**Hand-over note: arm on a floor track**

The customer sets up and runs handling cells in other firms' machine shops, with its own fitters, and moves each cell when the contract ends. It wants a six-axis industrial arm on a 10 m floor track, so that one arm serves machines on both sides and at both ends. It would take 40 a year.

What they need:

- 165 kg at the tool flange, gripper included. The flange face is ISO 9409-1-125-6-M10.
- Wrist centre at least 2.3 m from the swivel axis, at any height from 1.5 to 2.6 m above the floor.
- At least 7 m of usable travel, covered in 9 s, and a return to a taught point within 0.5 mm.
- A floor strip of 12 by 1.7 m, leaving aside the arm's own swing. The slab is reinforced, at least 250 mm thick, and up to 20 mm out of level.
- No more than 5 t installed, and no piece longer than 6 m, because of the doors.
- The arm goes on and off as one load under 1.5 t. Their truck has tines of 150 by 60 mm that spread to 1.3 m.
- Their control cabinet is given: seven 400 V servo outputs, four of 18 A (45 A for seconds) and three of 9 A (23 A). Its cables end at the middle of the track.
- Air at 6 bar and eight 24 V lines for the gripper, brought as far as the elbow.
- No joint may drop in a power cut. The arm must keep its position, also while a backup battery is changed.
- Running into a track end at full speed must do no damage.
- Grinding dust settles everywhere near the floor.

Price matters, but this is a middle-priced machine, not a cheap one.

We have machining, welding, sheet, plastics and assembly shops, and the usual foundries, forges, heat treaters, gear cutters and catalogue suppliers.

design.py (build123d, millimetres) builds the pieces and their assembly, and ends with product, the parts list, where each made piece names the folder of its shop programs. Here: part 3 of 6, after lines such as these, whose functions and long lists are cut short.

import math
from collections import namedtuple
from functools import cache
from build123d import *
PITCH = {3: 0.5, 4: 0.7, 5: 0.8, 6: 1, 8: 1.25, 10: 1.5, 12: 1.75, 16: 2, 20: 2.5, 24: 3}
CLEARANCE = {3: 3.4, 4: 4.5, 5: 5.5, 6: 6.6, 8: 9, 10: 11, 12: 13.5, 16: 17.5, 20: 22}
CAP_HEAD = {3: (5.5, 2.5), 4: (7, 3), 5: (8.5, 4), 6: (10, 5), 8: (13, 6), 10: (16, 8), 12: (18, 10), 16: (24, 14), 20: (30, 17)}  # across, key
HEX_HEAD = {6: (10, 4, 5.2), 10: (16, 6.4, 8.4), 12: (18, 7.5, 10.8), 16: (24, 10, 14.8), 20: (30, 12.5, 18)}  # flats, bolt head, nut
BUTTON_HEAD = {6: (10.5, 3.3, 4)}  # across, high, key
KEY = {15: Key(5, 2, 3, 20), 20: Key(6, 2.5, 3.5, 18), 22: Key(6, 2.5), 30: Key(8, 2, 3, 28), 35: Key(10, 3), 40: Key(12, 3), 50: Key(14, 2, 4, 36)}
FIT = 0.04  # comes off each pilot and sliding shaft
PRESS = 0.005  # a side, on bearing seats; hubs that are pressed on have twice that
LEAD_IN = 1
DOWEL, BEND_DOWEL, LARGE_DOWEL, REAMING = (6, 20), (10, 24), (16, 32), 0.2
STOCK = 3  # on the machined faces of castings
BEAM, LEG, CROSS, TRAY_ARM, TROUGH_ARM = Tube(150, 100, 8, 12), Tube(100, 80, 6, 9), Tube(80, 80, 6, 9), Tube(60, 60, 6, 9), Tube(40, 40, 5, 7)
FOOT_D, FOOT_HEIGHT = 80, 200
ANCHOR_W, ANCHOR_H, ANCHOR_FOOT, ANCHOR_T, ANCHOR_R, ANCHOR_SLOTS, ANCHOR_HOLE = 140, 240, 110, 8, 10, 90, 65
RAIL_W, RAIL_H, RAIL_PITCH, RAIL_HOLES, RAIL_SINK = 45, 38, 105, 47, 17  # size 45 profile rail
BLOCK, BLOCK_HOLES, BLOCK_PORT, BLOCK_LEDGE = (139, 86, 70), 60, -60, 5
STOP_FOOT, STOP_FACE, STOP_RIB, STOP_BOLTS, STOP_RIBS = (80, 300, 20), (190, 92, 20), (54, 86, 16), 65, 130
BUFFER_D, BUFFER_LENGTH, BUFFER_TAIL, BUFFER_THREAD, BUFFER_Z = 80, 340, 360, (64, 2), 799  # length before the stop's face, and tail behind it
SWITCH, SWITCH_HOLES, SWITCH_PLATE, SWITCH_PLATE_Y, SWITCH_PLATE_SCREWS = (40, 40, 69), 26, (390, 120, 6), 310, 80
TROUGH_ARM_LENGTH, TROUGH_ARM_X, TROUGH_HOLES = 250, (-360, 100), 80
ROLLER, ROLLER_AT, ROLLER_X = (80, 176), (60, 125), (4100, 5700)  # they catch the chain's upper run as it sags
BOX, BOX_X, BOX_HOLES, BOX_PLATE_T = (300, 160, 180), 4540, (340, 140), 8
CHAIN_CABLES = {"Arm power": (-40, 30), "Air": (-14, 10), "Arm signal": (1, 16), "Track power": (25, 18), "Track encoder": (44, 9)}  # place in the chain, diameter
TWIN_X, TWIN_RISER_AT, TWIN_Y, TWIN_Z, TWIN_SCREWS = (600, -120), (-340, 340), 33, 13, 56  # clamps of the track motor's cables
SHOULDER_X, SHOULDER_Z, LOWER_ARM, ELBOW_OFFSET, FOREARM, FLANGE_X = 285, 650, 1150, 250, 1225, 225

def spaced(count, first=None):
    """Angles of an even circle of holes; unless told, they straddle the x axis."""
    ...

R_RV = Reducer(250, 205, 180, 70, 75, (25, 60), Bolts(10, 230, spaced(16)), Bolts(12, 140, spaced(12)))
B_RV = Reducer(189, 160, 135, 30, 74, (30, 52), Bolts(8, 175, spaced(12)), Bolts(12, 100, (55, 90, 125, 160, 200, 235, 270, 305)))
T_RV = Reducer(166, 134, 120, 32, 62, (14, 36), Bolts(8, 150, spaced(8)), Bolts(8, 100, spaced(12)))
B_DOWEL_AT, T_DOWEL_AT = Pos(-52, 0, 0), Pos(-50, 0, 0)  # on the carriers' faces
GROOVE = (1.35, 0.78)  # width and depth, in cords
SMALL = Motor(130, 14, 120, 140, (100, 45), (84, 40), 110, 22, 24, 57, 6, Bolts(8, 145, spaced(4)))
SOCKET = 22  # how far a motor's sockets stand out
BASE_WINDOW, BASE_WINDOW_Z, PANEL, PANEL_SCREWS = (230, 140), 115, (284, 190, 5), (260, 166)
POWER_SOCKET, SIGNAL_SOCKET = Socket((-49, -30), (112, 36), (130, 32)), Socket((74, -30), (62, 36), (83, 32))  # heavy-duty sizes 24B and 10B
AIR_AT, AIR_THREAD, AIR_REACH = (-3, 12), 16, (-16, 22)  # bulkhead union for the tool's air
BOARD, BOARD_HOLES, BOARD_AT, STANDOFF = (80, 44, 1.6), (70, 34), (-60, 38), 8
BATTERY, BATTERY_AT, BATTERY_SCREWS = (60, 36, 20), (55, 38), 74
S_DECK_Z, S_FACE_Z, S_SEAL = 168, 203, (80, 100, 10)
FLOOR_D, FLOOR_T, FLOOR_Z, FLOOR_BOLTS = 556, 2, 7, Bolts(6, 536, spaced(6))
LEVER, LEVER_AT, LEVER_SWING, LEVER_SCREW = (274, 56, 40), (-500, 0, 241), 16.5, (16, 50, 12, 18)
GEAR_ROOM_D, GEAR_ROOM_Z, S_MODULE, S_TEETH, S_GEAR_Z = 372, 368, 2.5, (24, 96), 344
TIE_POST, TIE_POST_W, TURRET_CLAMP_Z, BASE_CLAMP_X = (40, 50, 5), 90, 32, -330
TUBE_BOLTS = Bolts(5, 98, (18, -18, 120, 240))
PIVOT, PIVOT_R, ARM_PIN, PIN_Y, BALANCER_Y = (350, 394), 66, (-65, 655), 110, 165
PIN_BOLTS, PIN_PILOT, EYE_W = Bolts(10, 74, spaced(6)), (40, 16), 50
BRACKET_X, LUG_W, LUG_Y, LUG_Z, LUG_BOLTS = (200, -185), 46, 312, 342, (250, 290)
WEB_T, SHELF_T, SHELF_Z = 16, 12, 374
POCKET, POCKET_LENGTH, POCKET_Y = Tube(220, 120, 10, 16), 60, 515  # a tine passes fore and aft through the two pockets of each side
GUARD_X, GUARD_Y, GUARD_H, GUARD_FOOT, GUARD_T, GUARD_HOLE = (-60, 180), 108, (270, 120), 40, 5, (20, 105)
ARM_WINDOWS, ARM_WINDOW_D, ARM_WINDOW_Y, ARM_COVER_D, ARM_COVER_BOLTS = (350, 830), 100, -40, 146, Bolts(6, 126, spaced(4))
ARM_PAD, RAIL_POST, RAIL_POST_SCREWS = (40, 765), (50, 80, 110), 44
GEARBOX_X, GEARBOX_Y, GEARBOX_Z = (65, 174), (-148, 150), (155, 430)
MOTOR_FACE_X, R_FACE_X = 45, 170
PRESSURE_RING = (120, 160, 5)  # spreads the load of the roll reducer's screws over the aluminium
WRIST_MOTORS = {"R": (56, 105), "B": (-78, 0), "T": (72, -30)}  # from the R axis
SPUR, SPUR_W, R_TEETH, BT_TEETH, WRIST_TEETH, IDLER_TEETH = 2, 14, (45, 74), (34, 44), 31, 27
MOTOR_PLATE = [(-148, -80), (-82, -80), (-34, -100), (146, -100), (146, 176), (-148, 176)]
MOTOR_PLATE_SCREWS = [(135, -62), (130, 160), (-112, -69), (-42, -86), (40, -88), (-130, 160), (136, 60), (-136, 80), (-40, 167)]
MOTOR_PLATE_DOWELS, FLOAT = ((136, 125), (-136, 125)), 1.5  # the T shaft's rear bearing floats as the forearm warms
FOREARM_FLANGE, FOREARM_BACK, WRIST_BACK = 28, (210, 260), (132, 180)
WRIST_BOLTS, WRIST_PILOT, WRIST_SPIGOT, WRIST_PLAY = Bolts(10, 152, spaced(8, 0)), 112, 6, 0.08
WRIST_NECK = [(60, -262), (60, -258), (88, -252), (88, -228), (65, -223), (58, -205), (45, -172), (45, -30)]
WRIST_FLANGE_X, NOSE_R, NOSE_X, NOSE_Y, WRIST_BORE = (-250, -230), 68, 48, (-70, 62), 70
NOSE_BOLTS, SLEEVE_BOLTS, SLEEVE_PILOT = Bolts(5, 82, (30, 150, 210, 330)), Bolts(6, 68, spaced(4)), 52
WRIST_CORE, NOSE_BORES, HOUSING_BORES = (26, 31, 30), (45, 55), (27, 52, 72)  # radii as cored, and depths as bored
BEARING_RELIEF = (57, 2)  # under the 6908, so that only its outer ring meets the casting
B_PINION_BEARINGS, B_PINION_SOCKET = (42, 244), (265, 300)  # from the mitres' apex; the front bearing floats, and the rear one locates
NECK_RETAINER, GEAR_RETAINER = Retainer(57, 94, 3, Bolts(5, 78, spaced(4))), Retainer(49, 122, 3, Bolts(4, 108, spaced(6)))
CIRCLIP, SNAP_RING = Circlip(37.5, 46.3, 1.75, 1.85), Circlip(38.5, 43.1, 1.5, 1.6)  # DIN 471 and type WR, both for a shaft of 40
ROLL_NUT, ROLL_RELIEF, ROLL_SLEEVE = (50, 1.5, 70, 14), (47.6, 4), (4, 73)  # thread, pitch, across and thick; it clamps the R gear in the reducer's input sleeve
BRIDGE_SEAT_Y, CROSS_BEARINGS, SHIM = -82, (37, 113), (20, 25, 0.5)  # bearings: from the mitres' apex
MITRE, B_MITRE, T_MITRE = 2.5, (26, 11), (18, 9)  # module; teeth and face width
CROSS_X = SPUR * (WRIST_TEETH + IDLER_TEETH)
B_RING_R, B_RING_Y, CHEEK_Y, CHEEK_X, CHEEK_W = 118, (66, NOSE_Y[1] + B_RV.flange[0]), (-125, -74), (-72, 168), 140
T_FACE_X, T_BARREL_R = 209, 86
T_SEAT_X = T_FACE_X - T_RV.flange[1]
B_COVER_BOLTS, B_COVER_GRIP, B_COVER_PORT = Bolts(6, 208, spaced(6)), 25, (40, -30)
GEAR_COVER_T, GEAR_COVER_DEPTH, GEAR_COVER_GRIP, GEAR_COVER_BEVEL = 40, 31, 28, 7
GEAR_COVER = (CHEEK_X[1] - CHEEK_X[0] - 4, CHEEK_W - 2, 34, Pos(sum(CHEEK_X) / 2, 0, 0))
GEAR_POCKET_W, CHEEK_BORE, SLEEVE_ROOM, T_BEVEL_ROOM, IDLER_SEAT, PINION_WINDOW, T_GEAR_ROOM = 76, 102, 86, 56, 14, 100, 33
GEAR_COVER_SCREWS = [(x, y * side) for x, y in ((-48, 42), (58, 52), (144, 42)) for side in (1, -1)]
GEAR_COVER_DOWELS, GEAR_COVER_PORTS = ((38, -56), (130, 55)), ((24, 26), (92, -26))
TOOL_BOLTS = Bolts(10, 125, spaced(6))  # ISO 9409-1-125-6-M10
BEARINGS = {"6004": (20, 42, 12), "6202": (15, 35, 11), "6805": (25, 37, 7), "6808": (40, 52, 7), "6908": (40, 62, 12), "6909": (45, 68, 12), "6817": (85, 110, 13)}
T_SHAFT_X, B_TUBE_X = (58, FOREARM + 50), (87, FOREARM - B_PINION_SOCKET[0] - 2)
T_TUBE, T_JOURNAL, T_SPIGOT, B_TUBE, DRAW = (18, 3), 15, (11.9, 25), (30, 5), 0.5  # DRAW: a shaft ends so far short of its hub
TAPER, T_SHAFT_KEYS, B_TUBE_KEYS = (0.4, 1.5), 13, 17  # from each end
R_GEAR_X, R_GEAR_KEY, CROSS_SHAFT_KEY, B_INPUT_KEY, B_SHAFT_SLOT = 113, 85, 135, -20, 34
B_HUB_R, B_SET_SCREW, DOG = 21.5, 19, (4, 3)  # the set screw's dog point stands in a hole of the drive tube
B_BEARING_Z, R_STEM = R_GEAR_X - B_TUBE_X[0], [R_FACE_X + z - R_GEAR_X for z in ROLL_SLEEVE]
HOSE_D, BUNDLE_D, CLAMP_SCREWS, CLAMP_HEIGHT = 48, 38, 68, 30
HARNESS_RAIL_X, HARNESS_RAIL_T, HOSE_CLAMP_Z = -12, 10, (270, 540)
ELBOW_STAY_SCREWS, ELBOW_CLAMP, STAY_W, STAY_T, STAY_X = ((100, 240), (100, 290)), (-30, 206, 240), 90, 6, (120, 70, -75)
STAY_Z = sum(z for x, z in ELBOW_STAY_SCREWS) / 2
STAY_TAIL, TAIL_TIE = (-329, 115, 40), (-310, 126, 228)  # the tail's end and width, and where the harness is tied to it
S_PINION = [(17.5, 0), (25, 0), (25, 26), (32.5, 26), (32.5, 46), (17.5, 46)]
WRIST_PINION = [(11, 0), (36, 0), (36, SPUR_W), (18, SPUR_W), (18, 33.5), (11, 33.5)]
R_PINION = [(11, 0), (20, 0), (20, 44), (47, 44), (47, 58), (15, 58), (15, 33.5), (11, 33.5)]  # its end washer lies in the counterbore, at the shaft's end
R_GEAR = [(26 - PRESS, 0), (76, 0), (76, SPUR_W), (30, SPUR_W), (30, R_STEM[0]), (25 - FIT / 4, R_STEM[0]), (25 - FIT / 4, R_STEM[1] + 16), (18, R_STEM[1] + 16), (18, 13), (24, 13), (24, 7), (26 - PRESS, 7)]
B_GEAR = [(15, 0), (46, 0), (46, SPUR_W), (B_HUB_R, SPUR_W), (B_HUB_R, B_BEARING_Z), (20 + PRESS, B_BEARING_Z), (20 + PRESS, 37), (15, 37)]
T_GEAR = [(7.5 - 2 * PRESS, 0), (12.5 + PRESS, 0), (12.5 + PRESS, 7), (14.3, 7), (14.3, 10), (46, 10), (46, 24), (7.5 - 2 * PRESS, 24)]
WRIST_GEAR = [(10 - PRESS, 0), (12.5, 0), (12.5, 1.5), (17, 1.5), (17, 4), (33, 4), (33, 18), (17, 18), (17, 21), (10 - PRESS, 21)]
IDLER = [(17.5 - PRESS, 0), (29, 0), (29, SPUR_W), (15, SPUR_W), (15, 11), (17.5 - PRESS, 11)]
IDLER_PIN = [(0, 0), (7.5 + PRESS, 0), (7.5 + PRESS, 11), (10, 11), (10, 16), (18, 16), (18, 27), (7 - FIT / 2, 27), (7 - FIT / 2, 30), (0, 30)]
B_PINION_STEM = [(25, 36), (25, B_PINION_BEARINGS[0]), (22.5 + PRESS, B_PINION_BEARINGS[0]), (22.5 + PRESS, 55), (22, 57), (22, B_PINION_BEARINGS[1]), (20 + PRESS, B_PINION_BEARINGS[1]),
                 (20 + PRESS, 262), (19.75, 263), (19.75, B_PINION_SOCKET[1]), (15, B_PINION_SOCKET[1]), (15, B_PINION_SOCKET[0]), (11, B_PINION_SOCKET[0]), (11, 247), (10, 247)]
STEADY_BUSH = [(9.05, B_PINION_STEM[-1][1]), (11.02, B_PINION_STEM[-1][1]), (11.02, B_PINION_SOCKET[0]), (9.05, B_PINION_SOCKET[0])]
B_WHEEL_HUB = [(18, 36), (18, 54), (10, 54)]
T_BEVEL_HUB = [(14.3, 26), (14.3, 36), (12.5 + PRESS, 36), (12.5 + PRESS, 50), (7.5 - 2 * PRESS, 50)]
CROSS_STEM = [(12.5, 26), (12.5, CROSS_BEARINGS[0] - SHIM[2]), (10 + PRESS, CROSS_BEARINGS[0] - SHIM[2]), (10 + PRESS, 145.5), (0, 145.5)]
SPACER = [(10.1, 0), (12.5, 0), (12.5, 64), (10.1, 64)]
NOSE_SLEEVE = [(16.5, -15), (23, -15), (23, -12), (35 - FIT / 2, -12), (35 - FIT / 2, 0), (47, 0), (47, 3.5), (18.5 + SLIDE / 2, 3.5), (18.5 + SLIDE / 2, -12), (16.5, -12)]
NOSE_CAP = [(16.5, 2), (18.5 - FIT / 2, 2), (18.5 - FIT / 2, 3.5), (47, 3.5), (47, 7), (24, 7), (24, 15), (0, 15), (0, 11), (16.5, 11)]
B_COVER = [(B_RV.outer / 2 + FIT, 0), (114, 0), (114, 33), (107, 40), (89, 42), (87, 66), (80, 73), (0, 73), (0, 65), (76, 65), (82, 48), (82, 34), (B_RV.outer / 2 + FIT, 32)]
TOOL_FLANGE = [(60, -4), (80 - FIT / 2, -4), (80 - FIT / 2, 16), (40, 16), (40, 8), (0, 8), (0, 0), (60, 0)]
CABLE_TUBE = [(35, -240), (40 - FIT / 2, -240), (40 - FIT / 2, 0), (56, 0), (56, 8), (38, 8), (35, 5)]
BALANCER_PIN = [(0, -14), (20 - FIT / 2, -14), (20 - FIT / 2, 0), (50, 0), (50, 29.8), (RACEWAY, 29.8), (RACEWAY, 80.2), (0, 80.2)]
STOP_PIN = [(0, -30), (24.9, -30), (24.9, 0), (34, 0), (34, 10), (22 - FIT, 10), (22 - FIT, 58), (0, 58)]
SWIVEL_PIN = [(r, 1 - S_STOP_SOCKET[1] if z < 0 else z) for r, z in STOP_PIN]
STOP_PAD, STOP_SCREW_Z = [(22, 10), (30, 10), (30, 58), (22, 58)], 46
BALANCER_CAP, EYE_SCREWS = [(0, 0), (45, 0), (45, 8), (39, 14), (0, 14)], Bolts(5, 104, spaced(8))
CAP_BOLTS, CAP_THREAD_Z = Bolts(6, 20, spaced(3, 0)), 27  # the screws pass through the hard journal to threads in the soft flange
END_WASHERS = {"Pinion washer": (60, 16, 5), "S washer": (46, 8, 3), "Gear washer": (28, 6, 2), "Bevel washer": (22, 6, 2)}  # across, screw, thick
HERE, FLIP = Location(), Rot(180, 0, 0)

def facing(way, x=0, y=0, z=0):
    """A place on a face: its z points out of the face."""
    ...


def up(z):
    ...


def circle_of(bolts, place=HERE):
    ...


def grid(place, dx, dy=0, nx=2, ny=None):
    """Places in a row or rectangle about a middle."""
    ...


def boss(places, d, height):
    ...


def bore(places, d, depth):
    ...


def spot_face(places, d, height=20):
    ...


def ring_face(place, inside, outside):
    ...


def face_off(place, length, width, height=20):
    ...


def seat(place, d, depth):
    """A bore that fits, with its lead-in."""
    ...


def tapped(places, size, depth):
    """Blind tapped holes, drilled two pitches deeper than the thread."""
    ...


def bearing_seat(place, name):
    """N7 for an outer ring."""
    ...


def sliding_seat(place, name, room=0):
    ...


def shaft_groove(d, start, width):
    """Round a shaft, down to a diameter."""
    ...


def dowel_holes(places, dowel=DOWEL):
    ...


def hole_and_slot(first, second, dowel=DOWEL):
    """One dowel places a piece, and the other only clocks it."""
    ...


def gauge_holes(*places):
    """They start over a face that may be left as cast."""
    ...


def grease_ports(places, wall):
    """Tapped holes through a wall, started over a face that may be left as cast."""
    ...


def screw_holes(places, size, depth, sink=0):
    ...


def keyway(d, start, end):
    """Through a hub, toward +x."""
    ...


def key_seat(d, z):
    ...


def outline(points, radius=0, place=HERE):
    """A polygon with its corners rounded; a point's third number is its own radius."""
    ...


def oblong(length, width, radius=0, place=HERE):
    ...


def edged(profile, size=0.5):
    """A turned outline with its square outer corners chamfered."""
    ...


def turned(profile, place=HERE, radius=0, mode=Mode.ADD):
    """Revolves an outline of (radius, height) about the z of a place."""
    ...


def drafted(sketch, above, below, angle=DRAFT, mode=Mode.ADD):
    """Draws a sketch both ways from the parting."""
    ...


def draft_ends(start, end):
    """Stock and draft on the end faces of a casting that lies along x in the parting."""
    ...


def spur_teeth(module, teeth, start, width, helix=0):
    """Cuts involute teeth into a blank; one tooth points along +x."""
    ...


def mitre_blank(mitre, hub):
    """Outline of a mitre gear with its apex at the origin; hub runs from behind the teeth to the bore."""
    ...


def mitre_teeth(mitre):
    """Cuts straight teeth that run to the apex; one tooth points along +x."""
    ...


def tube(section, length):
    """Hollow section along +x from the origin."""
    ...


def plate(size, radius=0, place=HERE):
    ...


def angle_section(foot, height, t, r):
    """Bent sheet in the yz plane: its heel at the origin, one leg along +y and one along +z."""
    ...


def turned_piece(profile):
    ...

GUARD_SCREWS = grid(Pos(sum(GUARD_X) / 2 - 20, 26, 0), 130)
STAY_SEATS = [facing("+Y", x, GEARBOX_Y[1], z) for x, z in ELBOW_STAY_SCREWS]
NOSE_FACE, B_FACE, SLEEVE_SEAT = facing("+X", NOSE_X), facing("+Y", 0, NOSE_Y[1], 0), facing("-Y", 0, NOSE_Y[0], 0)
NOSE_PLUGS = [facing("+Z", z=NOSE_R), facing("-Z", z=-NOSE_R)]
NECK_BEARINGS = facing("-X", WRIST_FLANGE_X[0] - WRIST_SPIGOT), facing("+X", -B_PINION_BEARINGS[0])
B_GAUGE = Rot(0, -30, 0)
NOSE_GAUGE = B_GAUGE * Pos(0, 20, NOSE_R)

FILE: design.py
@cache
def wrist_base_form():
    with BuildPart() as form:
        turned([(0, WRIST_NECK[0][1]), *WRIST_NECK, (0, WRIST_NECK[-1][1])], facing("+X"))
        with BuildPart():
            boss(facing("+Y", 0, -100, 0), 2 * NOSE_R, 200)
            drafted(oblong(200, NOSE_Y[1] - NOSE_Y[0] + 2 * STOCK + 2, 0, Pos(0, sum(NOSE_Y) / 2, 0)), 80, 80, 1.2, Mode.INTERSECT)
        draft_ends(WRIST_FLANGE_X[0] - WRIST_SPIGOT, NOSE_X)
    return form.part


@cache
def wrist_base_room():
    """The crossing bores as cored"""
    with BuildPart() as room:
        neck, nose, side = WRIST_CORE
        turned([(0, -300), (neck, -300), (neck, -36), (nose, -36), (nose, 110), (0, 110)], facing("+X"))
        boss(facing("+Y", 0, 10, 0), 2 * side, 100)
    return room.part


def make_wrist_base():
    rear = facing("-X", WRIST_FLANGE_X[0])
    with BuildPart() as part:
        add(wrist_base_form())
        add(wrist_base_room(), mode=Mode.SUBTRACT)
        spigot = (WRIST_PILOT - WRIST_PLAY) / 2
        turned([(0, WRIST_SPIGOT), (spigot - LEAD_IN, WRIST_SPIGOT), (spigot, WRIST_SPIGOT - LEAD_IN), (spigot, 0), (100, 0), (100, 20), (0, 20)], rear, mode=Mode.SUBTRACT)
        screw_holes(circle_of(WRIST_BOLTS, rear), 10, 25)
        ring_face(facing("+X", WRIST_FLANGE_X[1]), *WRIST_BACK)
        face_off(NOSE_FACE, 200, 200, 30)
        seat(NOSE_FACE, WRIST_BORE, NOSE_X + B_PINION_BEARINGS[0])
        sliding_seat(NECK_BEARINGS[1], "6909", FLOAT)
        sliding_seat(NECK_BEARINGS[0], "6908")
        bore(NECK_BEARINGS[0] * up(-BEARINGS["6908"][2]), *BEARING_RELIEF)
        tapped(circle_of(NECK_RETAINER.bolts, NECK_BEARINGS[0]), 5, 11)
        tapped(circle_of(NOSE_BOLTS, NOSE_FACE), 5, 11)
        spot_face([B_FACE, SLEEVE_SEAT], 150)
        seat(B_FACE, WRIST_BORE + 2, NOSE_BORES[0])
        tapped(circle_of(B_RV.hub_bolts, B_FACE), 12, 22)
        dowel_holes(B_FACE * B_DOWEL_AT, BEND_DOWEL)
        seat(SLEEVE_SEAT, SLEEVE_PILOT, NOSE_BORES[1])
        tapped(circle_of(SLEEVE_BOLTS, SLEEVE_SEAT), 6, 14)
        grease_ports(NOSE_PLUGS, 40)
        gauge_holes(NOSE_GAUGE)
    return part.part


B_SEAT, CHEEK_FACE, T_SEAT = facing("+Y", 0, B_RING_Y[1], 0), facing("-Y", 0, CHEEK_Y[0], 0), facing("+X", T_SEAT_X)
BRIDGE_SEAT = facing("-Y", CROSS_X, BRIDGE_SEAT_Y, 0)
RING_HOLES = circle_of(B_COVER_BOLTS, B_SEAT)[1:-1]  # drilled through, to hold the casting down
BARREL_PLUGS = [facing("+Z", T_SEAT_X - 22, 0, T_BARREL_R), facing("-Z", T_SEAT_X - 22, 0, -T_BARREL_R)]
HOUSING_GAUGES = B_GAUGE * Pos(0, sum(B_RING_Y) / 2, B_RING_R), facing("+Z", T_SEAT_X - 8, 0, T_BARREL_R)


@cache
def wrist_housing_form():
    """A fork: a ring for the bend reducer, a cheek for the spur gears, and a bridge that carries the flange's barrel."""
    far, near = CHEEK_Y[0] - STOCK - 2, B_RING_Y[1] + STOCK + 2
    with BuildPart() as form:
        with BuildSketch(Plane.XZ.offset(10 - B_RING_Y[0])):
            with BuildLine():
                rim = CenterArc((0, 0), B_RING_R, 64, 232)
                Polyline(rim @ 1, (150, -50), (152, 0), (150, 50), rim @ 0)
            make_face()
        extrude(amount=-60)
        side = [(CHEEK_X[0], 0, 0), (CHEEK_X[0] + 2, CHEEK_W / 2), (CHEEK_X[1] - 2, CHEEK_W / 2), (CHEEK_X[1], 0, 0)]
        extrude(outline(side + [(x, -z) for x, z in side[2:0:-1]], 34, facing("-Y", 0, CHEEK_Y[1] + 10, 0)), 80)
        drafted(oblong(600, B_RING_Y[0] - CHEEK_Y[1], 0, Pos(0, (B_RING_Y[0] + CHEEK_Y[1]) / 2, 0)), 130, 130, -1.2, Mode.SUBTRACT)
        extrude(outline([(CROSS_X - 53, 0, 41), (113, 59, 10), (150, 48, 5), (152, 0), (150, -48, 5), (113, -59, 10)], place=facing("-Y", 0, 80, 0)), 170)
        drafted(oblong(600, near - far, 0, Pos(0, (near + far) / 2, 0)), 130, 130, 1.2, Mode.INTERSECT)
        turned([(0, 100), (42, 100), (T_BARREL_R, 138, 12), (T_BARREL_R, T_SEAT_X + 6), (0, T_SEAT_X + 6)], facing("+X"))
        draft_ends(-200, T_SEAT_X)
    return form.part


@cache
def wrist_housing_rooms():
    """The bores as cored: through the fork, and crossing in the bridge"""
    with BuildPart() as fork:
        boss(facing("-Y", 0, 60, 0), CHEEK_BORE - 2 * STOCK, 200)
        boss(facing("+Y", 0, 60, 0), B_RV.pilot - 2 * STOCK, 50)
    with BuildPart() as bridge:
        room, pilot, bevel, barrel = (d / 2 - STOCK for d in (SLEEVE_ROOM, SLEEVE_PILOT, T_BEVEL_ROOM, T_RV.pilot))
        turned([(0, 70), (room, 70), (room, STOCK), (pilot, STOCK), (pilot, -112, 10), (0, -112)], BRIDGE_SEAT)
        turned([(0, 10), (barrel, 10), (barrel, -25), (bevel, -25), (bevel, -60), (0, -60)], T_SEAT)
    return fork.part, bridge.part


def make_wrist_housing():
    with BuildPart() as part:
        add(wrist_housing_form())
        add(wrist_housing_rooms(), mode=Mode.SUBTRACT)
        face_off(B_SEAT, 400, 300)
        seat(B_SEAT, B_RV.pilot, HOUSING_BORES[0])
        tapped(circle_of(B_RV.case_bolts, B_SEAT), 8, 16)
        tapped(circle_of(B_COVER_BOLTS, B_SEAT), 6, 12)
        bore(RING_HOLES, 6 - PITCH[6], B_RING_Y[1] - B_RING_Y[0])
        face_off(CHEEK_FACE, 400, 300)
        bearing_seat(CHEEK_FACE, "6817")
        bore(CHEEK_FACE, CHEEK_BORE, HOUSING_BORES[1])
        spot_face(BRIDGE_SEAT, SLEEVE_ROOM, BRIDGE_SEAT_Y - CHEEK_Y[0])
        seat(BRIDGE_SEAT, SLEEVE_PILOT, HOUSING_BORES[2])
        tapped(circle_of(SLEEVE_BOLTS, BRIDGE_SEAT), 6, 16)
        tapped([CHEEK_FACE * Pos(*at) for at in GEAR_COVER_SCREWS], 6, 14)
        spot_face(T_SEAT, 200)
        seat(T_SEAT, T_RV.pilot, 28)
        bore(T_SEAT, T_BEVEL_ROOM, T_SEAT_X - CROSS_X - 4)
        tapped(circle_of(T_RV.case_bolts, T_SEAT), 8, 15)
        dowel_holes([CHEEK_FACE * Pos(*at) for at in GEAR_COVER_DOWELS])
        grease_ports(BARREL_PLUGS, 24)
        gauge_holes(*HOUSING_GAUGES)
    return part.part


# ================================================================ arm: covers and plates
COVER_PLUGS = [Pos(*at, GEAR_COVER_T) for at in GEAR_COVER_PORTS]
BEND_PLUG = Pos(*B_COVER_PORT, max(z for r, z in B_COVER))

def make_motor_plate():
    thick = GEARBOX_X[0] - MOTOR_FACE_X
    with BuildPart() as part:
        extrude(outline(MOTOR_PLATE, 12), thick)
        for at in WRIST_MOTORS.values():
            seat(Pos(*at) * FLIP, SMALL.pilot, 8)
            bore(Pos(*at) * FLIP, PINION_WINDOW, thick)
            tapped(circle_of(SMALL.bolts, Pos(*at) * FLIP), 8, 13)
        screw_holes([Pos(*at) * FLIP for at in MOTOR_PLATE_SCREWS], 8, thick, 9)
        hole_and_slot(*(Pos(*at, thick) for at in MOTOR_PLATE_DOWELS))
        seat(up(thick), BEARINGS["6805"][1] + FIT / 2, BEARINGS["6805"][2] + FLOAT)
        bore(up(thick), T_GEAR_ROOM, 17)
    return part.part


def make_pressure_ring():
    inside, outside, thick = PRESSURE_RING
    with BuildPart() as part:
        boss(HERE, outside, thick)
        bore(FLIP, inside, thick)
        screw_holes(circle_of(R_RV.hub_bolts, up(thick)), 12, thick)
    return part.part


def make_gear_cover():
    with BuildPart() as part:
        extrude(oblong(*GEAR_COVER), GEAR_COVER_T)
        chamfer(part.faces().sort_by(Axis.Z)[-1].edges(), GEAR_COVER_BEVEL)
        with BuildSketch(Pos(CROSS_X / 2, 0, 0)):
            SlotCenterToCenter(CROSS_X, GEAR_POCKET_W)
        extrude(amount=GEAR_COVER_DEPTH, mode=Mode.SUBTRACT)
        bore(FLIP, CHEEK_BORE, 2)
        seat(Pos(CROSS_X / 2, 0, GEAR_COVER_DEPTH) * FLIP, IDLER_SEAT, 4)
        screw_holes(Pos(CROSS_X / 2, 0, GEAR_COVER_T), 6, 10)
        screw_holes([Pos(x, y, GEAR_COVER_T) for x, y in GEAR_COVER_SCREWS], 6, GEAR_COVER_T, GEAR_COVER_T - GEAR_COVER_GRIP)
        hole_and_slot(*(Pos(*at) * FLIP for at in GEAR_COVER_DOWELS))
        grease_ports(COVER_PLUGS, 14)
    return part.part


def make_bend_cover():
    with BuildPart() as part:
        turned(edged(B_COVER))
        screw_holes(circle_of(B_COVER_BOLTS, up(45)), 6, 45, 45 - B_COVER_GRIP)
        grease_ports([BEND_PLUG], 14)
    return part.part


def nose_piece(profile):
    with BuildPart() as part:
        turned(edged(profile))
        screw_holes(circle_of(NOSE_BOLTS, up(7)), 5, 7)
    return part.part


def make_nose_sleeve():
    """The T shaft's two locating bearings are clamped between its lip and the nose cap"""
    return nose_piece(NOSE_SLEEVE)


def make_nose_cap():
    return nose_piece(NOSE_CAP)


def retainer(ring):
    """It holds a locating bearing's outer ring against its shoulder"""
    with BuildPart() as part:
        boss(HERE, ring.outside, ring.thick)
        bore(FLIP, ring.inside, ring.thick)
        screw_holes(circle_of(ring.bolts, up(ring.thick)), ring.bolts.size, ring.thick)
    return part.part


def make_neck_retainer():
    return retainer(NECK_RETAINER)


def make_gear_retainer():
    return retainer(GEAR_RETAINER)


FLANGE_GAUGE = facing("+Y", 0, 80, 8)


def make_tool_flange():
    """Its face is ISO 9409-1-125-6-M10: rim 160 h8, centring bore 80 H7, dowel hole 10 H7."""
    face = up(FLANGE_X - T_FACE_X)
    with BuildPart() as part:
        turned(edged(TOOL_FLANGE))
        bore(circle_of(TOOL_BOLTS, face), 10, 20)
        seat(face * Pos(TOOL_BOLTS.pcd / 2, 0, 0), TOOL_BOLTS.size, 10)
        screw_holes(circle_of(T_RV.hub_bolts, face), 8, 16, 9)
        dowel_holes(T_DOWEL_AT * FLIP)
        gauge_holes(FLANGE_GAUGE)
    return part.part


def make_arm_cover():
    with BuildPart() as part:
        boss(HERE, ARM_COVER_D, 3)
        screw_holes(circle_of(ARM_COVER_BOLTS, up(3)), 6, 3)
    return part.part


SOCKET_SCREWS = [place for socket in (POWER_SOCKET, SIGNAL_SOCKET) for place in grid(Pos(*socket.at, PANEL[2]), *socket.screws)]
PANEL_TAPS = {3: grid(Pos(*BOARD_AT, PANEL[2]), *BOARD_HOLES),
              4: SOCKET_SCREWS + grid(Pos(*BATTERY_AT, PANEL[2]), BATTERY_SCREWS),
              AIR_THREAD: [Pos(*AIR_AT, PANEL[2])]}


def make_connector_panel():
    top = up(PANEL[2])
    with BuildPart() as part:
        plate(PANEL, 10)
        screw_holes(grid(top, PANEL_SCREWS[0] / 2, PANEL_SCREWS[1], nx=3), 6, PANEL[2])
        for socket in (POWER_SOCKET, SIGNAL_SOCKET):
            extrude(oblong(*socket.cutout, 3, Pos(*socket.at)), PANEL[2], mode=Mode.SUBTRACT)
        for size, places in PANEL_TAPS.items():
            bore(places, size, PANEL[2])
    return part.part


def make_battery_board():
    with BuildPart() as part:
        plate(BOARD)
        bore(grid(up(BOARD[2]), *BOARD_HOLES), 3.2, BOARD[2])
    return part.part


def make_cable_tube():
    with BuildPart() as part:
        turned(edged(CABLE_TUBE))
        screw_holes(circle_of(TUBE_BOLTS, up(8)), 5, 8)
    return part.part


def padded_pin(profile):
    (_, low), (_, top) = profile[0], profile[-1]
    with BuildPart() as part:
        turned(edged(profile))
        screw_holes(up(top), 8, top - low, top - STOP_SCREW_Z)
    return part.part


def make_stop_pin():
    return padded_pin(STOP_PIN)


def make_swivel_stop_pin():
    return padded_pin(SWIVEL_PIN)


def lever_outline():
    length, half = LEVER[0], LEVER[1] / 2
    with BuildSketch(mode=Mode.PRIVATE) as shape:
        Circle(half)
        add(outline([(0, -half, 0), (length, -half), (length, half), (0, half, 0)], 6))
    return shape.sketch


def make_stop_lever():
    """The turret's stop pin swings it to either side of its pocket, so that the swivel makes a whole turn and no more.
    In an overrun it bends round the pocket's mouth at 10.8 kN m, takes the loaded arm's 4.9 kJ within 20 degrees of the swivel, and is then renewed"""
    with BuildPart() as part:
        extrude(lever_outline(), LEVER[2])
        seat(up(LEVER[2]), LEVER_SCREW[0], LEVER[2])
    return part.part


def make_base_floor():
    """The harness's swivel loop lies on it"""
    with BuildPart() as part:
        boss(HERE, FLOOR_D, FLOOR_T)
        screw_holes(circle_of(FLOOR_BOLTS, up(FLOOR_T)), 6, FLOOR_T)
    return part.part


def make_balancer_pin():
    with BuildPart() as part:
        turned(edged(BALANCER_PIN))
        screw_holes(circle_of(PIN_BOLTS, up(30)), 10, 30, 11)
        screw_holes(circle_of(CAP_BOLTS, up(BALANCER_PIN[-1][1])), 6, BALANCER_PIN[-1][1] - CAP_THREAD_Z)
        tapped(circle_of(CAP_BOLTS, up(CAP_THREAD_Z)), 6, 12)
    return part.part


def make_balancer_cap():
    with BuildPart() as part:
        turned(edged(BALANCER_CAP))
        screw_holes(circle_of(CAP_BOLTS, up(14)), 6, 14, 7)
    return part.part


# ================================================================ arm: gears and shafts
SNAP_RING_Z, CIRCLIP_Z = B_BEARING_Z + BEARINGS["6808"][2], B_PINION_BEARINGS[1] + BEARINGS["6908"][2]
DOG_HOLE = facing("-X", -B_TUBE[0] / 2, 0, B_SET_SCREW)


def keyed_gear(profile, module, teeth, helix=0):
    """Teeth on the blank's largest diameter, and a keyway through its bore."""
    tip = max(r for r, z in profile)
    start, end = sorted(z for r, z in profile if r == tip)
    with BuildPart() as part:
        turned(edged(profile))
        spur_teeth(module, teeth, start, end - start, helix)
        keyway(round(2 * profile[0][0]), 0, profile[-1][1])
    return part.part


def make_s_pinion():
    return keyed_gear(S_PINION, S_MODULE, S_TEETH[0])


def make_wrist_pinion():
    return keyed_gear(WRIST_PINION, SPUR, BT_TEETH[0])


def make_r_pinion():
    return keyed_gear(R_PINION, SPUR, R_TEETH[0])


def make_r_gear():
    with BuildPart() as part:
        turned(edged(R_GEAR))
        spur_teeth(SPUR, R_TEETH[1], 0, SPUR_W)
        key_seat(50, R_GEAR_KEY)
        shaft_groove(ROLL_RELIEF[0], R_STEM[1] - ROLL_RELIEF[1], ROLL_RELIEF[1])
        bore(circle_of(GEAR_RETAINER.bolts, FLIP), GEAR_RETAINER.bolts.size, SPUR_W)
    return part.part


def make_b_gear():
    with BuildPart() as part:
        add(keyed_gear(B_GEAR, SPUR, BT_TEETH[1]))
        bore(facing("-X", -B_HUB_R, 0, B_SET_SCREW), 6, 10)
        shaft_groove(SNAP_RING.root, SNAP_RING_Z, SNAP_RING.groove)
    return part.part


def make_t_gear():
    return keyed_gear(T_GEAR, SPUR, BT_TEETH[1])


def make_wrist_gear():
    return keyed_gear(WRIST_GEAR, SPUR, WRIST_TEETH)


def make_idler_gear():
    with BuildPart() as part:
        turned(edged(IDLER))
        spur_teeth(SPUR, IDLER_TEETH, 0, SPUR_W)
    return part.part


def make_idler_pin():
    with BuildPart() as part:
        turned(edged(IDLER_PIN))
        tapped(up(IDLER_PIN[-1][1]), 6, 13)
    return part.part


def make_b_bevel_shaft():
    """Its stem steps down toward the rear, so that each bearing is pressed only over its own seat."""
    with BuildPart() as part:
        turned(edged(mitre_blank(B_MITRE, B_PINION_STEM)))
        mitre_teeth(B_MITRE)
        shaft_groove(CIRCLIP.root, CIRCLIP_Z, CIRCLIP.groove)
        with BuildSketch(Plane(facing("+X", 10, 0, B_PINION_SOCKET[1]))):
            SlotOverall(2 * B_SHAFT_SLOT, KEY[30].width + FIT / 2, rotation=90)  # takes the drive tube's key
        extrude(amount=15, mode=Mode.SUBTRACT)
    return part.part


def make_b_bevel_wheel():
    with BuildPart() as part:
        turned(edged(mitre_blank(B_MITRE, B_WHEEL_HUB)))
        mitre_teeth(B_MITRE)
        keyway(20, 0, B_WHEEL_HUB[-1][1])
    return part.part


def make_t_bevel():
    with BuildPart() as part:
        turned(edged(mitre_blank(T_MITRE, T_BEVEL_HUB)))
        mitre_teeth(T_MITRE)
        keyway(15, 0, T_BEVEL_HUB[-1][1])
    return part.part


def make_cross_shaft():
    with BuildPart() as part:
        turned(edged(mitre_blank(T_MITRE, CROSS_STEM)))
        mitre_teeth(T_MITRE)
        key_seat(20, CROSS_SHAFT_KEY)
        tapped(up(CROSS_STEM[-1][1]), 6, 12)
    return part.part


def sleeve_outline(seat_y):
    """From its seat: a nose that brings the front bearing up to the mitre gear, and a body that ends with the cheek."""
    _, outside, width = BEARINGS["6004"]
    nose, top, pilot, body, ring = CROSS_BEARINGS[0] + seat_y, seat_y - CHEEK_Y[0], (SLEEVE_PILOT - FIT) / 2, BEARINGS["6817"][0] / 2 + PRESS, outside / 2 - PRESS
    shoulder = outside / 2 - 2.5
    return [(ring, nose), (pilot, nose), (pilot, 0), (body, 0), (body, top), (ring, top), (ring, top - width), (shoulder, top - width), (shoulder, nose + width), (ring, nose + width)]


def sleeve(seat_y):
    top = seat_y - CHEEK_Y[0]
    with BuildPart() as part:
        turned(edged(sleeve_outline(seat_y)))
        screw_holes(circle_of(SLEEVE_BOLTS, up(top)), 6, top, 7)
    return part.part


def make_shaft_sleeve():
    return sleeve(NOSE_Y[0])


def make_short_sleeve():
    return sleeve(BRIDGE_SEAT_Y)


def make_bearing_spacer():
    return turned_piece(SPACER)


B_FRONT, T_FRONT = mitre_blank(B_MITRE, B_WHEEL_HUB)[0][1], mitre_blank(T_MITRE, T_BEVEL_HUB)[0][1]
T_HUBS = T_GEAR[-1][1], T_BEVEL_HUB[-1][1] - T_FRONT
B_TUBE_LENGTH, T_SHAFT_LENGTH = B_TUBE_X[1] - B_TUBE_X[0], T_SHAFT_X[1] - T_SHAFT_X[0] - sum(T_HUBS)


def led_in(r, end, inward):
    """The ground taper on a shaft's end."""
    return [(r - TAPER[0], end), (r, end + inward * TAPER[1])][::inward]


def b_tube_outline():
    outside, inside = (B_TUBE[0] - FIT) / 2, B_TUBE[0] / 2 - B_TUBE[1]
    return [(inside, 0), *led_in(outside, 0, 1), *led_in(outside, B_TUBE_LENGTH, -1), (inside, B_TUBE_LENGTH)]


def make_b_drive_tube():
    with BuildPart() as part:
        turned(b_tube_outline())
        for z in (B_TUBE_KEYS, B_TUBE_LENGTH - B_TUBE_KEYS):
            key_seat(B_TUBE[0], z)
        bore(DOG_HOLE, DOG[0], B_TUBE[1] + 1)
    return part.part


def shaft_end_outline(hub):
    """From the outer face of a gear's hub: its journal, and the spigot that is silver brazed into the tube."""
    journal, spigot, end = T_JOURNAL / 2, T_SPIGOT[0] / 2, hub + T_SPIGOT[1]
    return [(0, DRAW), (journal, DRAW), (journal, hub), (spigot, hub), (spigot, end), (0, end)]


def make_t_drive_shaft():
    d, wall = T_TUBE
    with BuildPart() as part:
        boss(HERE, d - FIT, T_SHAFT_LENGTH)
        bore(FLIP, d - 2 * wall, T_SHAFT_LENGTH)
    return part.part


def shaft_end(hub):
    """Its thread draws the gear on, up to the tube's end."""
    with BuildPart() as part:
        turned(edged(shaft_end_outline(hub)))
        key_seat(T_JOURNAL, T_SHAFT_KEYS)
        tapped(up(DRAW) * FLIP, 6, 12)
    return part.part


def make_rear_shaft_end():
    return shaft_end(T_HUBS[0])


def make_front_shaft_end():
    return shaft_end(T_HUBS[1])


def end_washer(name):
    d, screw, thick = END_WASHERS[name]
    with BuildPart() as part:
        boss(HERE, d, thick)
        screw_holes(up(thick), screw, thick)
    return part.part


def make_pinion_washer():
    return end_washer("Pinion washer")


def make_s_washer():
    return end_washer("S washer")


def make_gear_washer():
    return end_washer("Gear washer")


def make_bevel_washer():
    return end_washer("Bevel washer")


# ================================================================ arm: harness carriers and shipping brackets
ARM_CLAMPS = [facing("+Y", HARNESS_RAIL_X, PIN_Y + RAIL_POST[2] + HARNESS_RAIL_T, z) for z in HOSE_CLAMP_Z]
RAIL_HEAD_SCREWS = grid(Pos(ARM_PAD[0], -ARM_PAD[1], HARNESS_RAIL_T), 0, RAIL_POST_SCREWS)
RAIL_CLAMP_SCREWS = [place for z in HOSE_CLAMP_Z for place in grid(Pos(HARNESS_RAIL_X, -z, HARNESS_RAIL_T), CLAMP_SCREWS)]


def make_harness_guard():
    """It keeps the harness off the balancer, and holds the conduit's lower end."""
    (rear, front), (high, low) = GUARD_X, GUARD_H
    with BuildPart() as part:
        extrude(Pos(rear, 0, 0) * angle_section(GUARD_FOOT, high, GUARD_T, GUARD_T), front - rear)
        extrude(outline([(0, high), (front, low), (front, high)], place=facing("-Y", 0, GUARD_T, 0)), GUARD_T, mode=Mode.SUBTRACT)
        bore(facing("-Y", GUARD_HOLE[0], 0, GUARD_HOLE[1]), HOSE_D + 10, GUARD_T)
        screw_holes([place * up(GUARD_T) for place in GUARD_SCREWS], 6, GUARD_T)
    return part.part


TIE_POST_SCREWS = circle_of(TUBE_BOLTS, Pos(0, -CLAMP_HEIGHT, TIE_POST[2]) * Rot(0, 0, 90))[:2]
POST_CLAMP = facing("-Y", z=TURRET_CLAMP_Z)


def make_tie_post():
    """It carries the clamp that holds the harness where it leaves the cable tube"""
    with BuildPart() as part:
        extrude(angle_section(*TIE_POST, TIE_POST[2]), TIE_POST_W / 2, both=True)
        screw_holes(TIE_POST_SCREWS, 5, TIE_POST[2])
        bore(grid(POST_CLAMP, CLAMP_SCREWS), 6, TIE_POST[2])
    return part.part


def make_rail_post():
    with BuildPart() as part:
        plate(RAIL_POST)
        screw_holes(grid(up(RAIL_POST[2]), 0, RAIL_POST_SCREWS), 8, RAIL_POST[2])
    return part.part


def make_harness_rail():
    """It reaches down over the balancer; its y runs toward the shoulder."""
    (low, high), x, top = HOSE_CLAMP_Z, HARNESS_RAIL_X, HARNESS_RAIL_T
    side = [(44, low - 20), (44, low + 20), (20, low + 44), (20, high - 44), (44, high - 20), (44, high + 20)]
    head = [(ARM_PAD[0] + dx, ARM_PAD[1] + dz) for dx, dz in ((25, -40), (25, 40), (-25, 40))] + [(x - 20, high + 44)]
    with BuildPart() as part:
        extrude(outline([(x, -z) for x, z in [(x + dx, z) for dx, z in side] + head + [(x - dx, z) for dx, z in side[::-1]]], 6), top)
        screw_holes(RAIL_HEAD_SCREWS, 8, top)
        bore(RAIL_CLAMP_SCREWS, 6, top)
    return part.part


STAY_CLAMP = facing("+Y", *ELBOW_CLAMP)


def make_elbow_stay():
    """A joggled strip on the gearbox's side that holds the conduit's upper end; its tail reaches round behind the wrist motors."""
    (front, step, rear), (tail, tip, narrow), y, foot, t = STAY_X, STAY_TAIL, ELBOW_CLAMP[1] - STAY_T, GEARBOX_Y[1], STAY_T
    edge = [(front, foot), (front, foot + t), (step, foot + t, t), (step, y + t, 2 * t), (tail, y + t, 2 * t), (tail, tip),
            (tail + t, tip), (tail + t, y, t), (step - t, y, t), (step - t, foot, 2 * t)]
    top, low = STAY_Z + STAY_W / 2, STAY_Z - STAY_W / 2 + narrow
    with BuildPart() as part:
        extrude(outline(edge, place=up(STAY_Z)), STAY_W / 2, both=True)
        extrude(outline([(rear, top), (rear, low, 20), (tail, low), (tail, top)], place=facing("-Y", 0, y + t, 0)), y + t - tip, mode=Mode.SUBTRACT)
        screw_holes([place * up(t) for place in STAY_SEATS], 8, t)
        bore(grid(STAY_CLAMP, CLAMP_SCREWS), 6, t)
    return part.part


SHELF_END = POCKET_Y + POCKET.w / 2 - 6


def make_bracket_web():
    """Its x runs outward from the S axis and its y upward."""
    with BuildPart() as part:
        extrude(outline([(226, LUG_Z - 39, 20), (POCKET_Y, LUG_Z - 39), (SHELF_END - 6, SHELF_Z - 8), (SHELF_END - 6, SHELF_Z, 0), (335, SHELF_Z, 0), (320, LUG_Z + 24), (226, LUG_Z + 24, 20)], 8), WEB_T)
        screw_holes([Pos(y, LUG_Z, WEB_T) for y in LUG_BOLTS], 16, WEB_T)
        bore(Pos(405, LUG_Z - 4, WEB_T), 36, WEB_T)
    return part.part


def make_bracket_shelf():
    half = [(340, 25), (POCKET_Y - POCKET.w / 2, POCKET_LENGTH / 2 + 10), (SHELF_END, POCKET_LENGTH / 2 + 10)]
    with BuildPart() as part:
        extrude(outline(half + [(x, -y) for x, y in half[::-1]], 6), SHELF_T)
    return part.part


def make_fork_pocket():
    return tube(POCKET, POCKET_LENGTH)


def make_lifting_eye():
    with BuildPart() as part:
        extrude(outline([(-64, 0), (-40, 0), (0, 64, 18), (40, 0), (64, 0), (0, 102, 36)]), WEB_T)
    return part.part


# ================================================================ bought parts
@cache
def cap_screw(size, length):
    head, key = CAP_HEAD[size]
    with BuildPart() as part:
        boss(up(-length), size, length)
        boss(HERE, head, size)
        with BuildSketch(Plane.XY.offset(size)):
            RegularPolygon(key / 2, 6, major_radius=False)
        extrude(amount=-0.55 * size, mode=Mode.SUBTRACT)
    return part.part


def hexagon(flats, start, height):
    with BuildSketch(Plane.XY.offset(start), mode=Mode.PRIVATE) as shape:
        RegularPolygon(flats / 2, 6, major_radius=False)
    extrude(shape.sketch, height)


@cache
def hex_bolt(size, length):
    with BuildPart() as part:
        boss(up(-length), size, length)
        hexagon(HEX_HEAD[size][0], 0, HEX_HEAD[size][1])
    return part.part


def flange_bolt(length):
    """DIN 6921 M12; its serrated flange bridges a slot."""
    with BuildPart() as part:
        boss(up(-length), 12, length)
        boss(HERE, 26, 2.5)
        hexagon(16, 0, 11.5)
    return part.part


@cache
def hex_nut(size):
    with BuildPart() as part:
        hexagon(HEX_HEAD[size][0], 0, HEX_HEAD[size][2])
        bore(FLIP, size, 30)
    return part.part


@cache
def bearing_ring(name, outer):
    inside, outside, width = BEARINGS[name]
    split = inside / 2 + 0.32 * (outside - inside) / 2
    play, back = (0.05, outside / 2) if outer else (0, inside / 2)
    balls = [(split + play, 0.35 * width - play), (split + 1 + play, 0.35 * width - play), (split + 1 + play, 0.65 * width + play), (split + play, 0.65 * width + play)]
    with BuildPart() as part:
        turned([(back, 0), (split + play, 0), *balls, (split + play, width), (back, width)])
    return part.part


def make_set_screw():
    """Its origin is the shoulder over its dog point."""
    with BuildPart() as part:
        boss(HERE, 6, 7)
        boss(FLIP, DOG[0] - FIT, DOG[1])
        with BuildSketch(Plane.XY.offset(7)):
            RegularPolygon(1.5, 6, major_radius=False)
        extrude(amount=-3.5, mode=Mode.SUBTRACT)
    return part.part


def circlip(clip):
    with BuildPart() as part:
        boss(HERE, clip.outside, clip.thick)
        bore(FLIP, clip.root, clip.thick)
        face_off(Pos(-clip.root / 2, 0, 0), 12, 4)
    return part.part


def make_roll_nut():
    thread, _, across, thick = ROLL_NUT
    with BuildPart() as part:
        turned([(thread / 2, 0), (across / 2 - 4, 0), (across / 2, 2.5), (across / 2, 10), (across / 2 - 4, 10), (across / 2 - 4, thick), (thread / 2, thick)])
        for angle in spaced(4):
            face_off(Rot(0, 0, angle) * Pos(across / 2, 0, 0), 5, 6)
    return part.part


def parallel_key(d):
    with BuildPart() as part:
        with BuildSketch():
            SlotOverall(KEY[d].length, KEY[d].width, rotation=90)
        extrude(amount=KEY[d].seat + KEY[d].proud)
    return part.part


def make_shim():
    """Chosen at assembly, in steps of 0.05, to set a mitre pair's backlash."""
    inside, outside, thick = SHIM
    with BuildPart() as part:
        boss(HERE, outside, thick)
        bore(FLIP, inside + FIT, thick)
    return part.part


def o_ring(ring):
    with BuildPart() as part:
        Torus((ring.bore + ring.cord) / 2, ring.cord / 2)
    return part.part


def in_groove(ring):
    return up(ring.z or GROOVE[1] * ring.cord / 2)


def make_lip_seal():
    inside, outside, width = (size / 2 for size in S_SEAL)
    with BuildPart() as part:
        turned([(inside + 2, 0), (outside + 0.15, 0), (outside + 0.15, 2 * width), (outside - 2, 2 * width), (outside - 2, 2), (inside + 4, 2), (inside + 2, 8), (inside - 0.4, 8), (inside - 0.4, 6)])
    return part.part


def make_grease_nipple():
    with BuildPart() as part:
        turned([(0, -8), (5, -8), (5, 0), (2.5, 5), (2.5, 8), (3.25, 10), (2, 13), (0, 13)])
        hexagon(13, 0, 5)
    return part.part


def screw_plug(d, length):
    with BuildPart() as part:
        boss(up(-length - 0.5), d, length)
        with BuildSketch():
            RegularPolygon(d / 4, 6, major_radius=False)
        extrude(amount=-4.5, mode=Mode.SUBTRACT)
    return part.part


def make_breather():
    with BuildPart() as part:
        turned([(0, -8), (5, -8), (5, 0), (8, 0), (8, 10), (17, 10), (17, 28, 5), (0, 28)])
        hexagon(19, 0, 7)
    return part.part


def make_lever_screw():
    d, length, thread, reach = LEVER_SCREW
    with BuildPart() as part:
        boss(FLIP, thread, reach)
        boss(HERE, d - FIT, length)
        boss(up(length), 24, 11)
        with BuildSketch(Plane.XY.offset(length + 11)):
            RegularPolygon(4, 6, major_radius=False)
        extrude(amount=-6, mode=Mode.SUBTRACT)
    return part.part


@cache
def button_screw(size, length):
    head, height, key = BUTTON_HEAD[size]
    with BuildPart() as part:
        turned([(0, -length), (size / 2, -length), (size / 2, 0), (head / 2, 0), (head / 2, height, height - 0.5), (0, height)])
        with BuildSketch(Plane.XY.offset(height)):
            RegularPolygon(key / 2, 6, major_radius=False)
        extrude(amount=-0.6 * height, mode=Mode.SUBTRACT)
    return part.part


def dowel(d, length):
    return turned_piece([(0, 0), (d / 2, 0), (d / 2, length), (0, length)])


def make_steady_bush():
    """It steadies the T shaft, which would whirl at its top speed between its end bearings alone."""
    return turned_piece(STEADY_BUSH)


def make_tube_grommet():
    (inside, _), (outside, _) = CABLE_TUBE[:2]
    with BuildPart() as part:
        turned([(inside - 3, -4, 2), (outside, -4), (outside, 0), (inside - 0.05, 0), (inside - 0.05, 10), (inside - 3, 10)])
    return part.part


def make_levelling_foot():
    with BuildPart() as part:
        turned([(0, 0), (FOOT_D / 2, 0), (FOOT_D / 2, 9), (30, 19), (15, 26), (14, 38), (10, 38), (10, FOOT_HEIGHT), (0, FOOT_HEIGHT)])
        hexagon(30, 38, 14)
    return part.part


def make_floor_anchor():
    """What stands above the floor: stud, washer and nut."""
    with BuildPart() as part:
        boss(up(-ANCHOR_T), 16, 46)
        boss(HERE, 34, 3)
        hexagon(24, 3, 14)
    return part.part


def rail_section(play=0):
    half = [(RAIL_W / 2, 0), (RAIL_W / 2, 13), (16, 18), (16, 23), (RAIL_W / 2, 28), (RAIL_W / 2, 34), (19, RAIL_H + play)]
    return outline([(y + play, z) for y, z in half] + [(-y - play, z) for y, z in half[::-1]], place=facing("+X"))


def rail_holes(pitches):
    return grid(Pos(pitches * RAIL_PITCH / 2, 0, RAIL_H), RAIL_PITCH, nx=pitches)


def guide_rail(pitches):
    with BuildPart() as part:
        extrude(rail_section(), pitches * RAIL_PITCH)
        screw_holes(rail_holes(pitches), 12, RAIL_H, RAIL_SINK)
    return part.part

def make_guide_block():
    length, width, height = BLOCK
    with BuildPart() as part:
        plate((97, width, height - 9.5), 0, up(9.5))
        plate((length, width - 2, height - 11.5), 0, up(9.5))
        extrude(rail_section(0.05), length, both=True, mode=Mode.SUBTRACT)
        bore(grid(up(height), BLOCK_HOLES, BLOCK_HOLES), 10, 20)
        turned([(2, -2), (7, -2), (7, 0), (2, 0)], Pos(BLOCK_PORT, 0, height))
    return part.part


ROLLER_AXLE = facing("+Y", ROLLER_AT[0], -ROLLER[1] / 2, ROLLER_AT[1])


def make_roller_stand():
    (x, z), half = ROLLER_AT, ROLLER[1] / 2 + 0.5
    with BuildPart() as part:
        plate((TROUGH_ARM.w, 2 * half + 10, 5))
        for y in (-half, half + 5):
            extrude(outline([(-20, 0, 0), (20, 0, 0), (x + 45, z), (x + 45, z + 45), (x - 45, z + 45)], 20, facing("-Y", 0, y, 0)), 5)
        boss(ROLLER_AXLE * up(-1), 20 - 2 * FIT, 2 * half + 1)
        screw_holes(grid(up(5), 0, TROUGH_HOLES), 6, 5)
    return part.part


def make_roller():
    d, length = ROLLER
    return turned_piece([(10, 0), (d / 2, 0), (d / 2, length), (10, length)])


def make_buffer():
    """Its collar bears on the stop's face, and its thread only holds it; its tail reaches out past the frame."""
    r, back, front = BUFFER_THREAD[0] / 2, -STOP_FACE[2], BUFFER_LENGTH
    with BuildPart() as part:
        turned([(0, -BUFFER_TAIL), (r - 2, -BUFFER_TAIL), (r - 2, back), (r, back), (r, 0), (BUFFER_D / 2, 0), (BUFFER_D / 2, 12),
                (12.5, 12), (12.5, front - 25), (25, front - 25), (25, front, 4), (0, front)])
    return part.part


def make_stop_pad():
    return turned_piece(STOP_PAD)


def make_proximity_switch():
    """It senses through its top; its socket looks along +x."""
    with BuildPart() as part:
        plate(SWITCH, 3)
        boss(facing("+X", SWITCH[0] / 2, 0, 20), 12, 12)
        screw_holes(grid(up(SWITCH[2]), 0, SWITCH_HOLES), 5, SWITCH[2], SWITCH[2] - 34)
    return part.part


CLIP_EYES = [facing("+X", 0, y, 5) for y in (11, -11)]


def make_cable_clip():
    with BuildPart() as part:
        plate((12, 22, 2))
        boss([eye * up(-6) for eye in CLIP_EYES], 9, 12)
        bore([eye * up(6) for eye in CLIP_EYES], 4.7, 12)
        screw_holes(up(2), 6, 2)
    return part.part


def make_conduit_grommet():
    r = HOSE_D / 2
    with BuildPart() as part:
        turned([(r, -5), (r + 8, -5), (r + 8, 0), (r + 5, 0), (r + 5, GUARD_T), (r + 8, GUARD_T), (r + 8, GUARD_T + 5), (r, GUARD_T + 5)])
    return part.part


def ring_clamp(d, hole=CLEARANCE[6]):
    with BuildPart() as part:
        plate((CLAMP_SCREWS + 18, 30, 6), 3)
        plate((20, 30, CLAMP_HEIGHT))
        boss(facing("+Y", 0, -15, CLAMP_HEIGHT), d + 10, 30)
        bore(facing("+Y", 0, 15, CLAMP_HEIGHT), d, 30)
        bore(grid(up(6), CLAMP_SCREWS), hole, 6)
    return part.part


def make_twin_clamp():
    with BuildPart() as part:
        plate((20, TWIN_SCREWS + 14, 2 * TWIN_Z), 3)
        for y, d in list(CHAIN_CABLES.values())[-2:]:
            bore(facing("+X", 10, y - TWIN_Y, TWIN_Z), d, 20)
        screw_holes(grid(up(2 * TWIN_Z), 0, TWIN_SCREWS), 6, 2 * TWIN_Z)
    return part.part


def make_cable_gland():
    with BuildPart() as part:
        turned([(0, -8), (5, -8), (5, 0), (6, 0), (6, 18, 3), (0, 18)])
        hexagon(13, 0, 4)
        bore(up(18), 4.7, 26)
    return part.part


BOX_SOCKETS = [facing("+X", BOX[0] / 2, *at) for at in ((0, 32), (55, 84), (-35, 84), (45, 134), (-45, 134))] + [facing("-X", -BOX[0] / 2, y, 60) for y in (-50, 0, 50)]
BOX_INLETS = {name: facing("+Y", x, BOX[2] / 2, z) for name, x, z in (
    ("arm power", -75, 128), ("arm signal", -100, 72), ("track power", 35, 128), ("track encoder", 105, 128), ("switches", 50, 72), ("air", 110, 72), ("earth", -15, 72))}


def make_junction_box():
    """Its back lies on z = 0; sockets for the chain's cables look along +x, those for the switches along -x.
    The cabinet's cables, its earth and the air come in from below, through its +y side"""
    length, depth, height = BOX
    with BuildPart() as part:
        plate((BOX_HOLES[0] + 24, height, 2), 6)
        plate((length, height, depth), 8)
        extrude(oblong(length - 4, height - 4, 6, up(2)), depth - 4, mode=Mode.SUBTRACT)
        for place, socket in ((BOX_SOCKETS[0], POWER_SOCKET), (BOX_SOCKETS[2], SIGNAL_SOCKET)):
            plate((socket.cutout[0] + 8, socket.cutout[1] + 6, SOCKET), 4, place)
        boss(BOX_SOCKETS[1], 20, SOCKET)
        boss(BOX_SOCKETS[3:5], 36, SOCKET)
        boss(BOX_SOCKETS[5:], 12, SOCKET)
        for name, socket in (("arm power", POWER_SOCKET), ("arm signal", SIGNAL_SOCKET)):
            plate((socket.cutout[0] + 8, socket.cutout[1] + 6, SOCKET), 4, BOX_INLETS[name])
            extrude(oblong(*socket.cutout, 3, BOX_INLETS[name] * up(SOCKET)), -12, mode=Mode.SUBTRACT)
        for name, d, mouth in (("track power", 40, 32), ("track encoder", 17, 13), ("switches", 12, 9), ("air", 20, 10)):
            boss(BOX_INLETS[name], d, SOCKET)
            bore(BOX_INLETS[name] * up(SOCKET), mouth, 12)
        boss(BOX_INLETS["earth"], 8, SOCKET)
        boss(BOX_INLETS["earth"], 18, 4)
        screw_holes(grid(up(2), *BOX_HOLES), 8, 2)
    return part.part
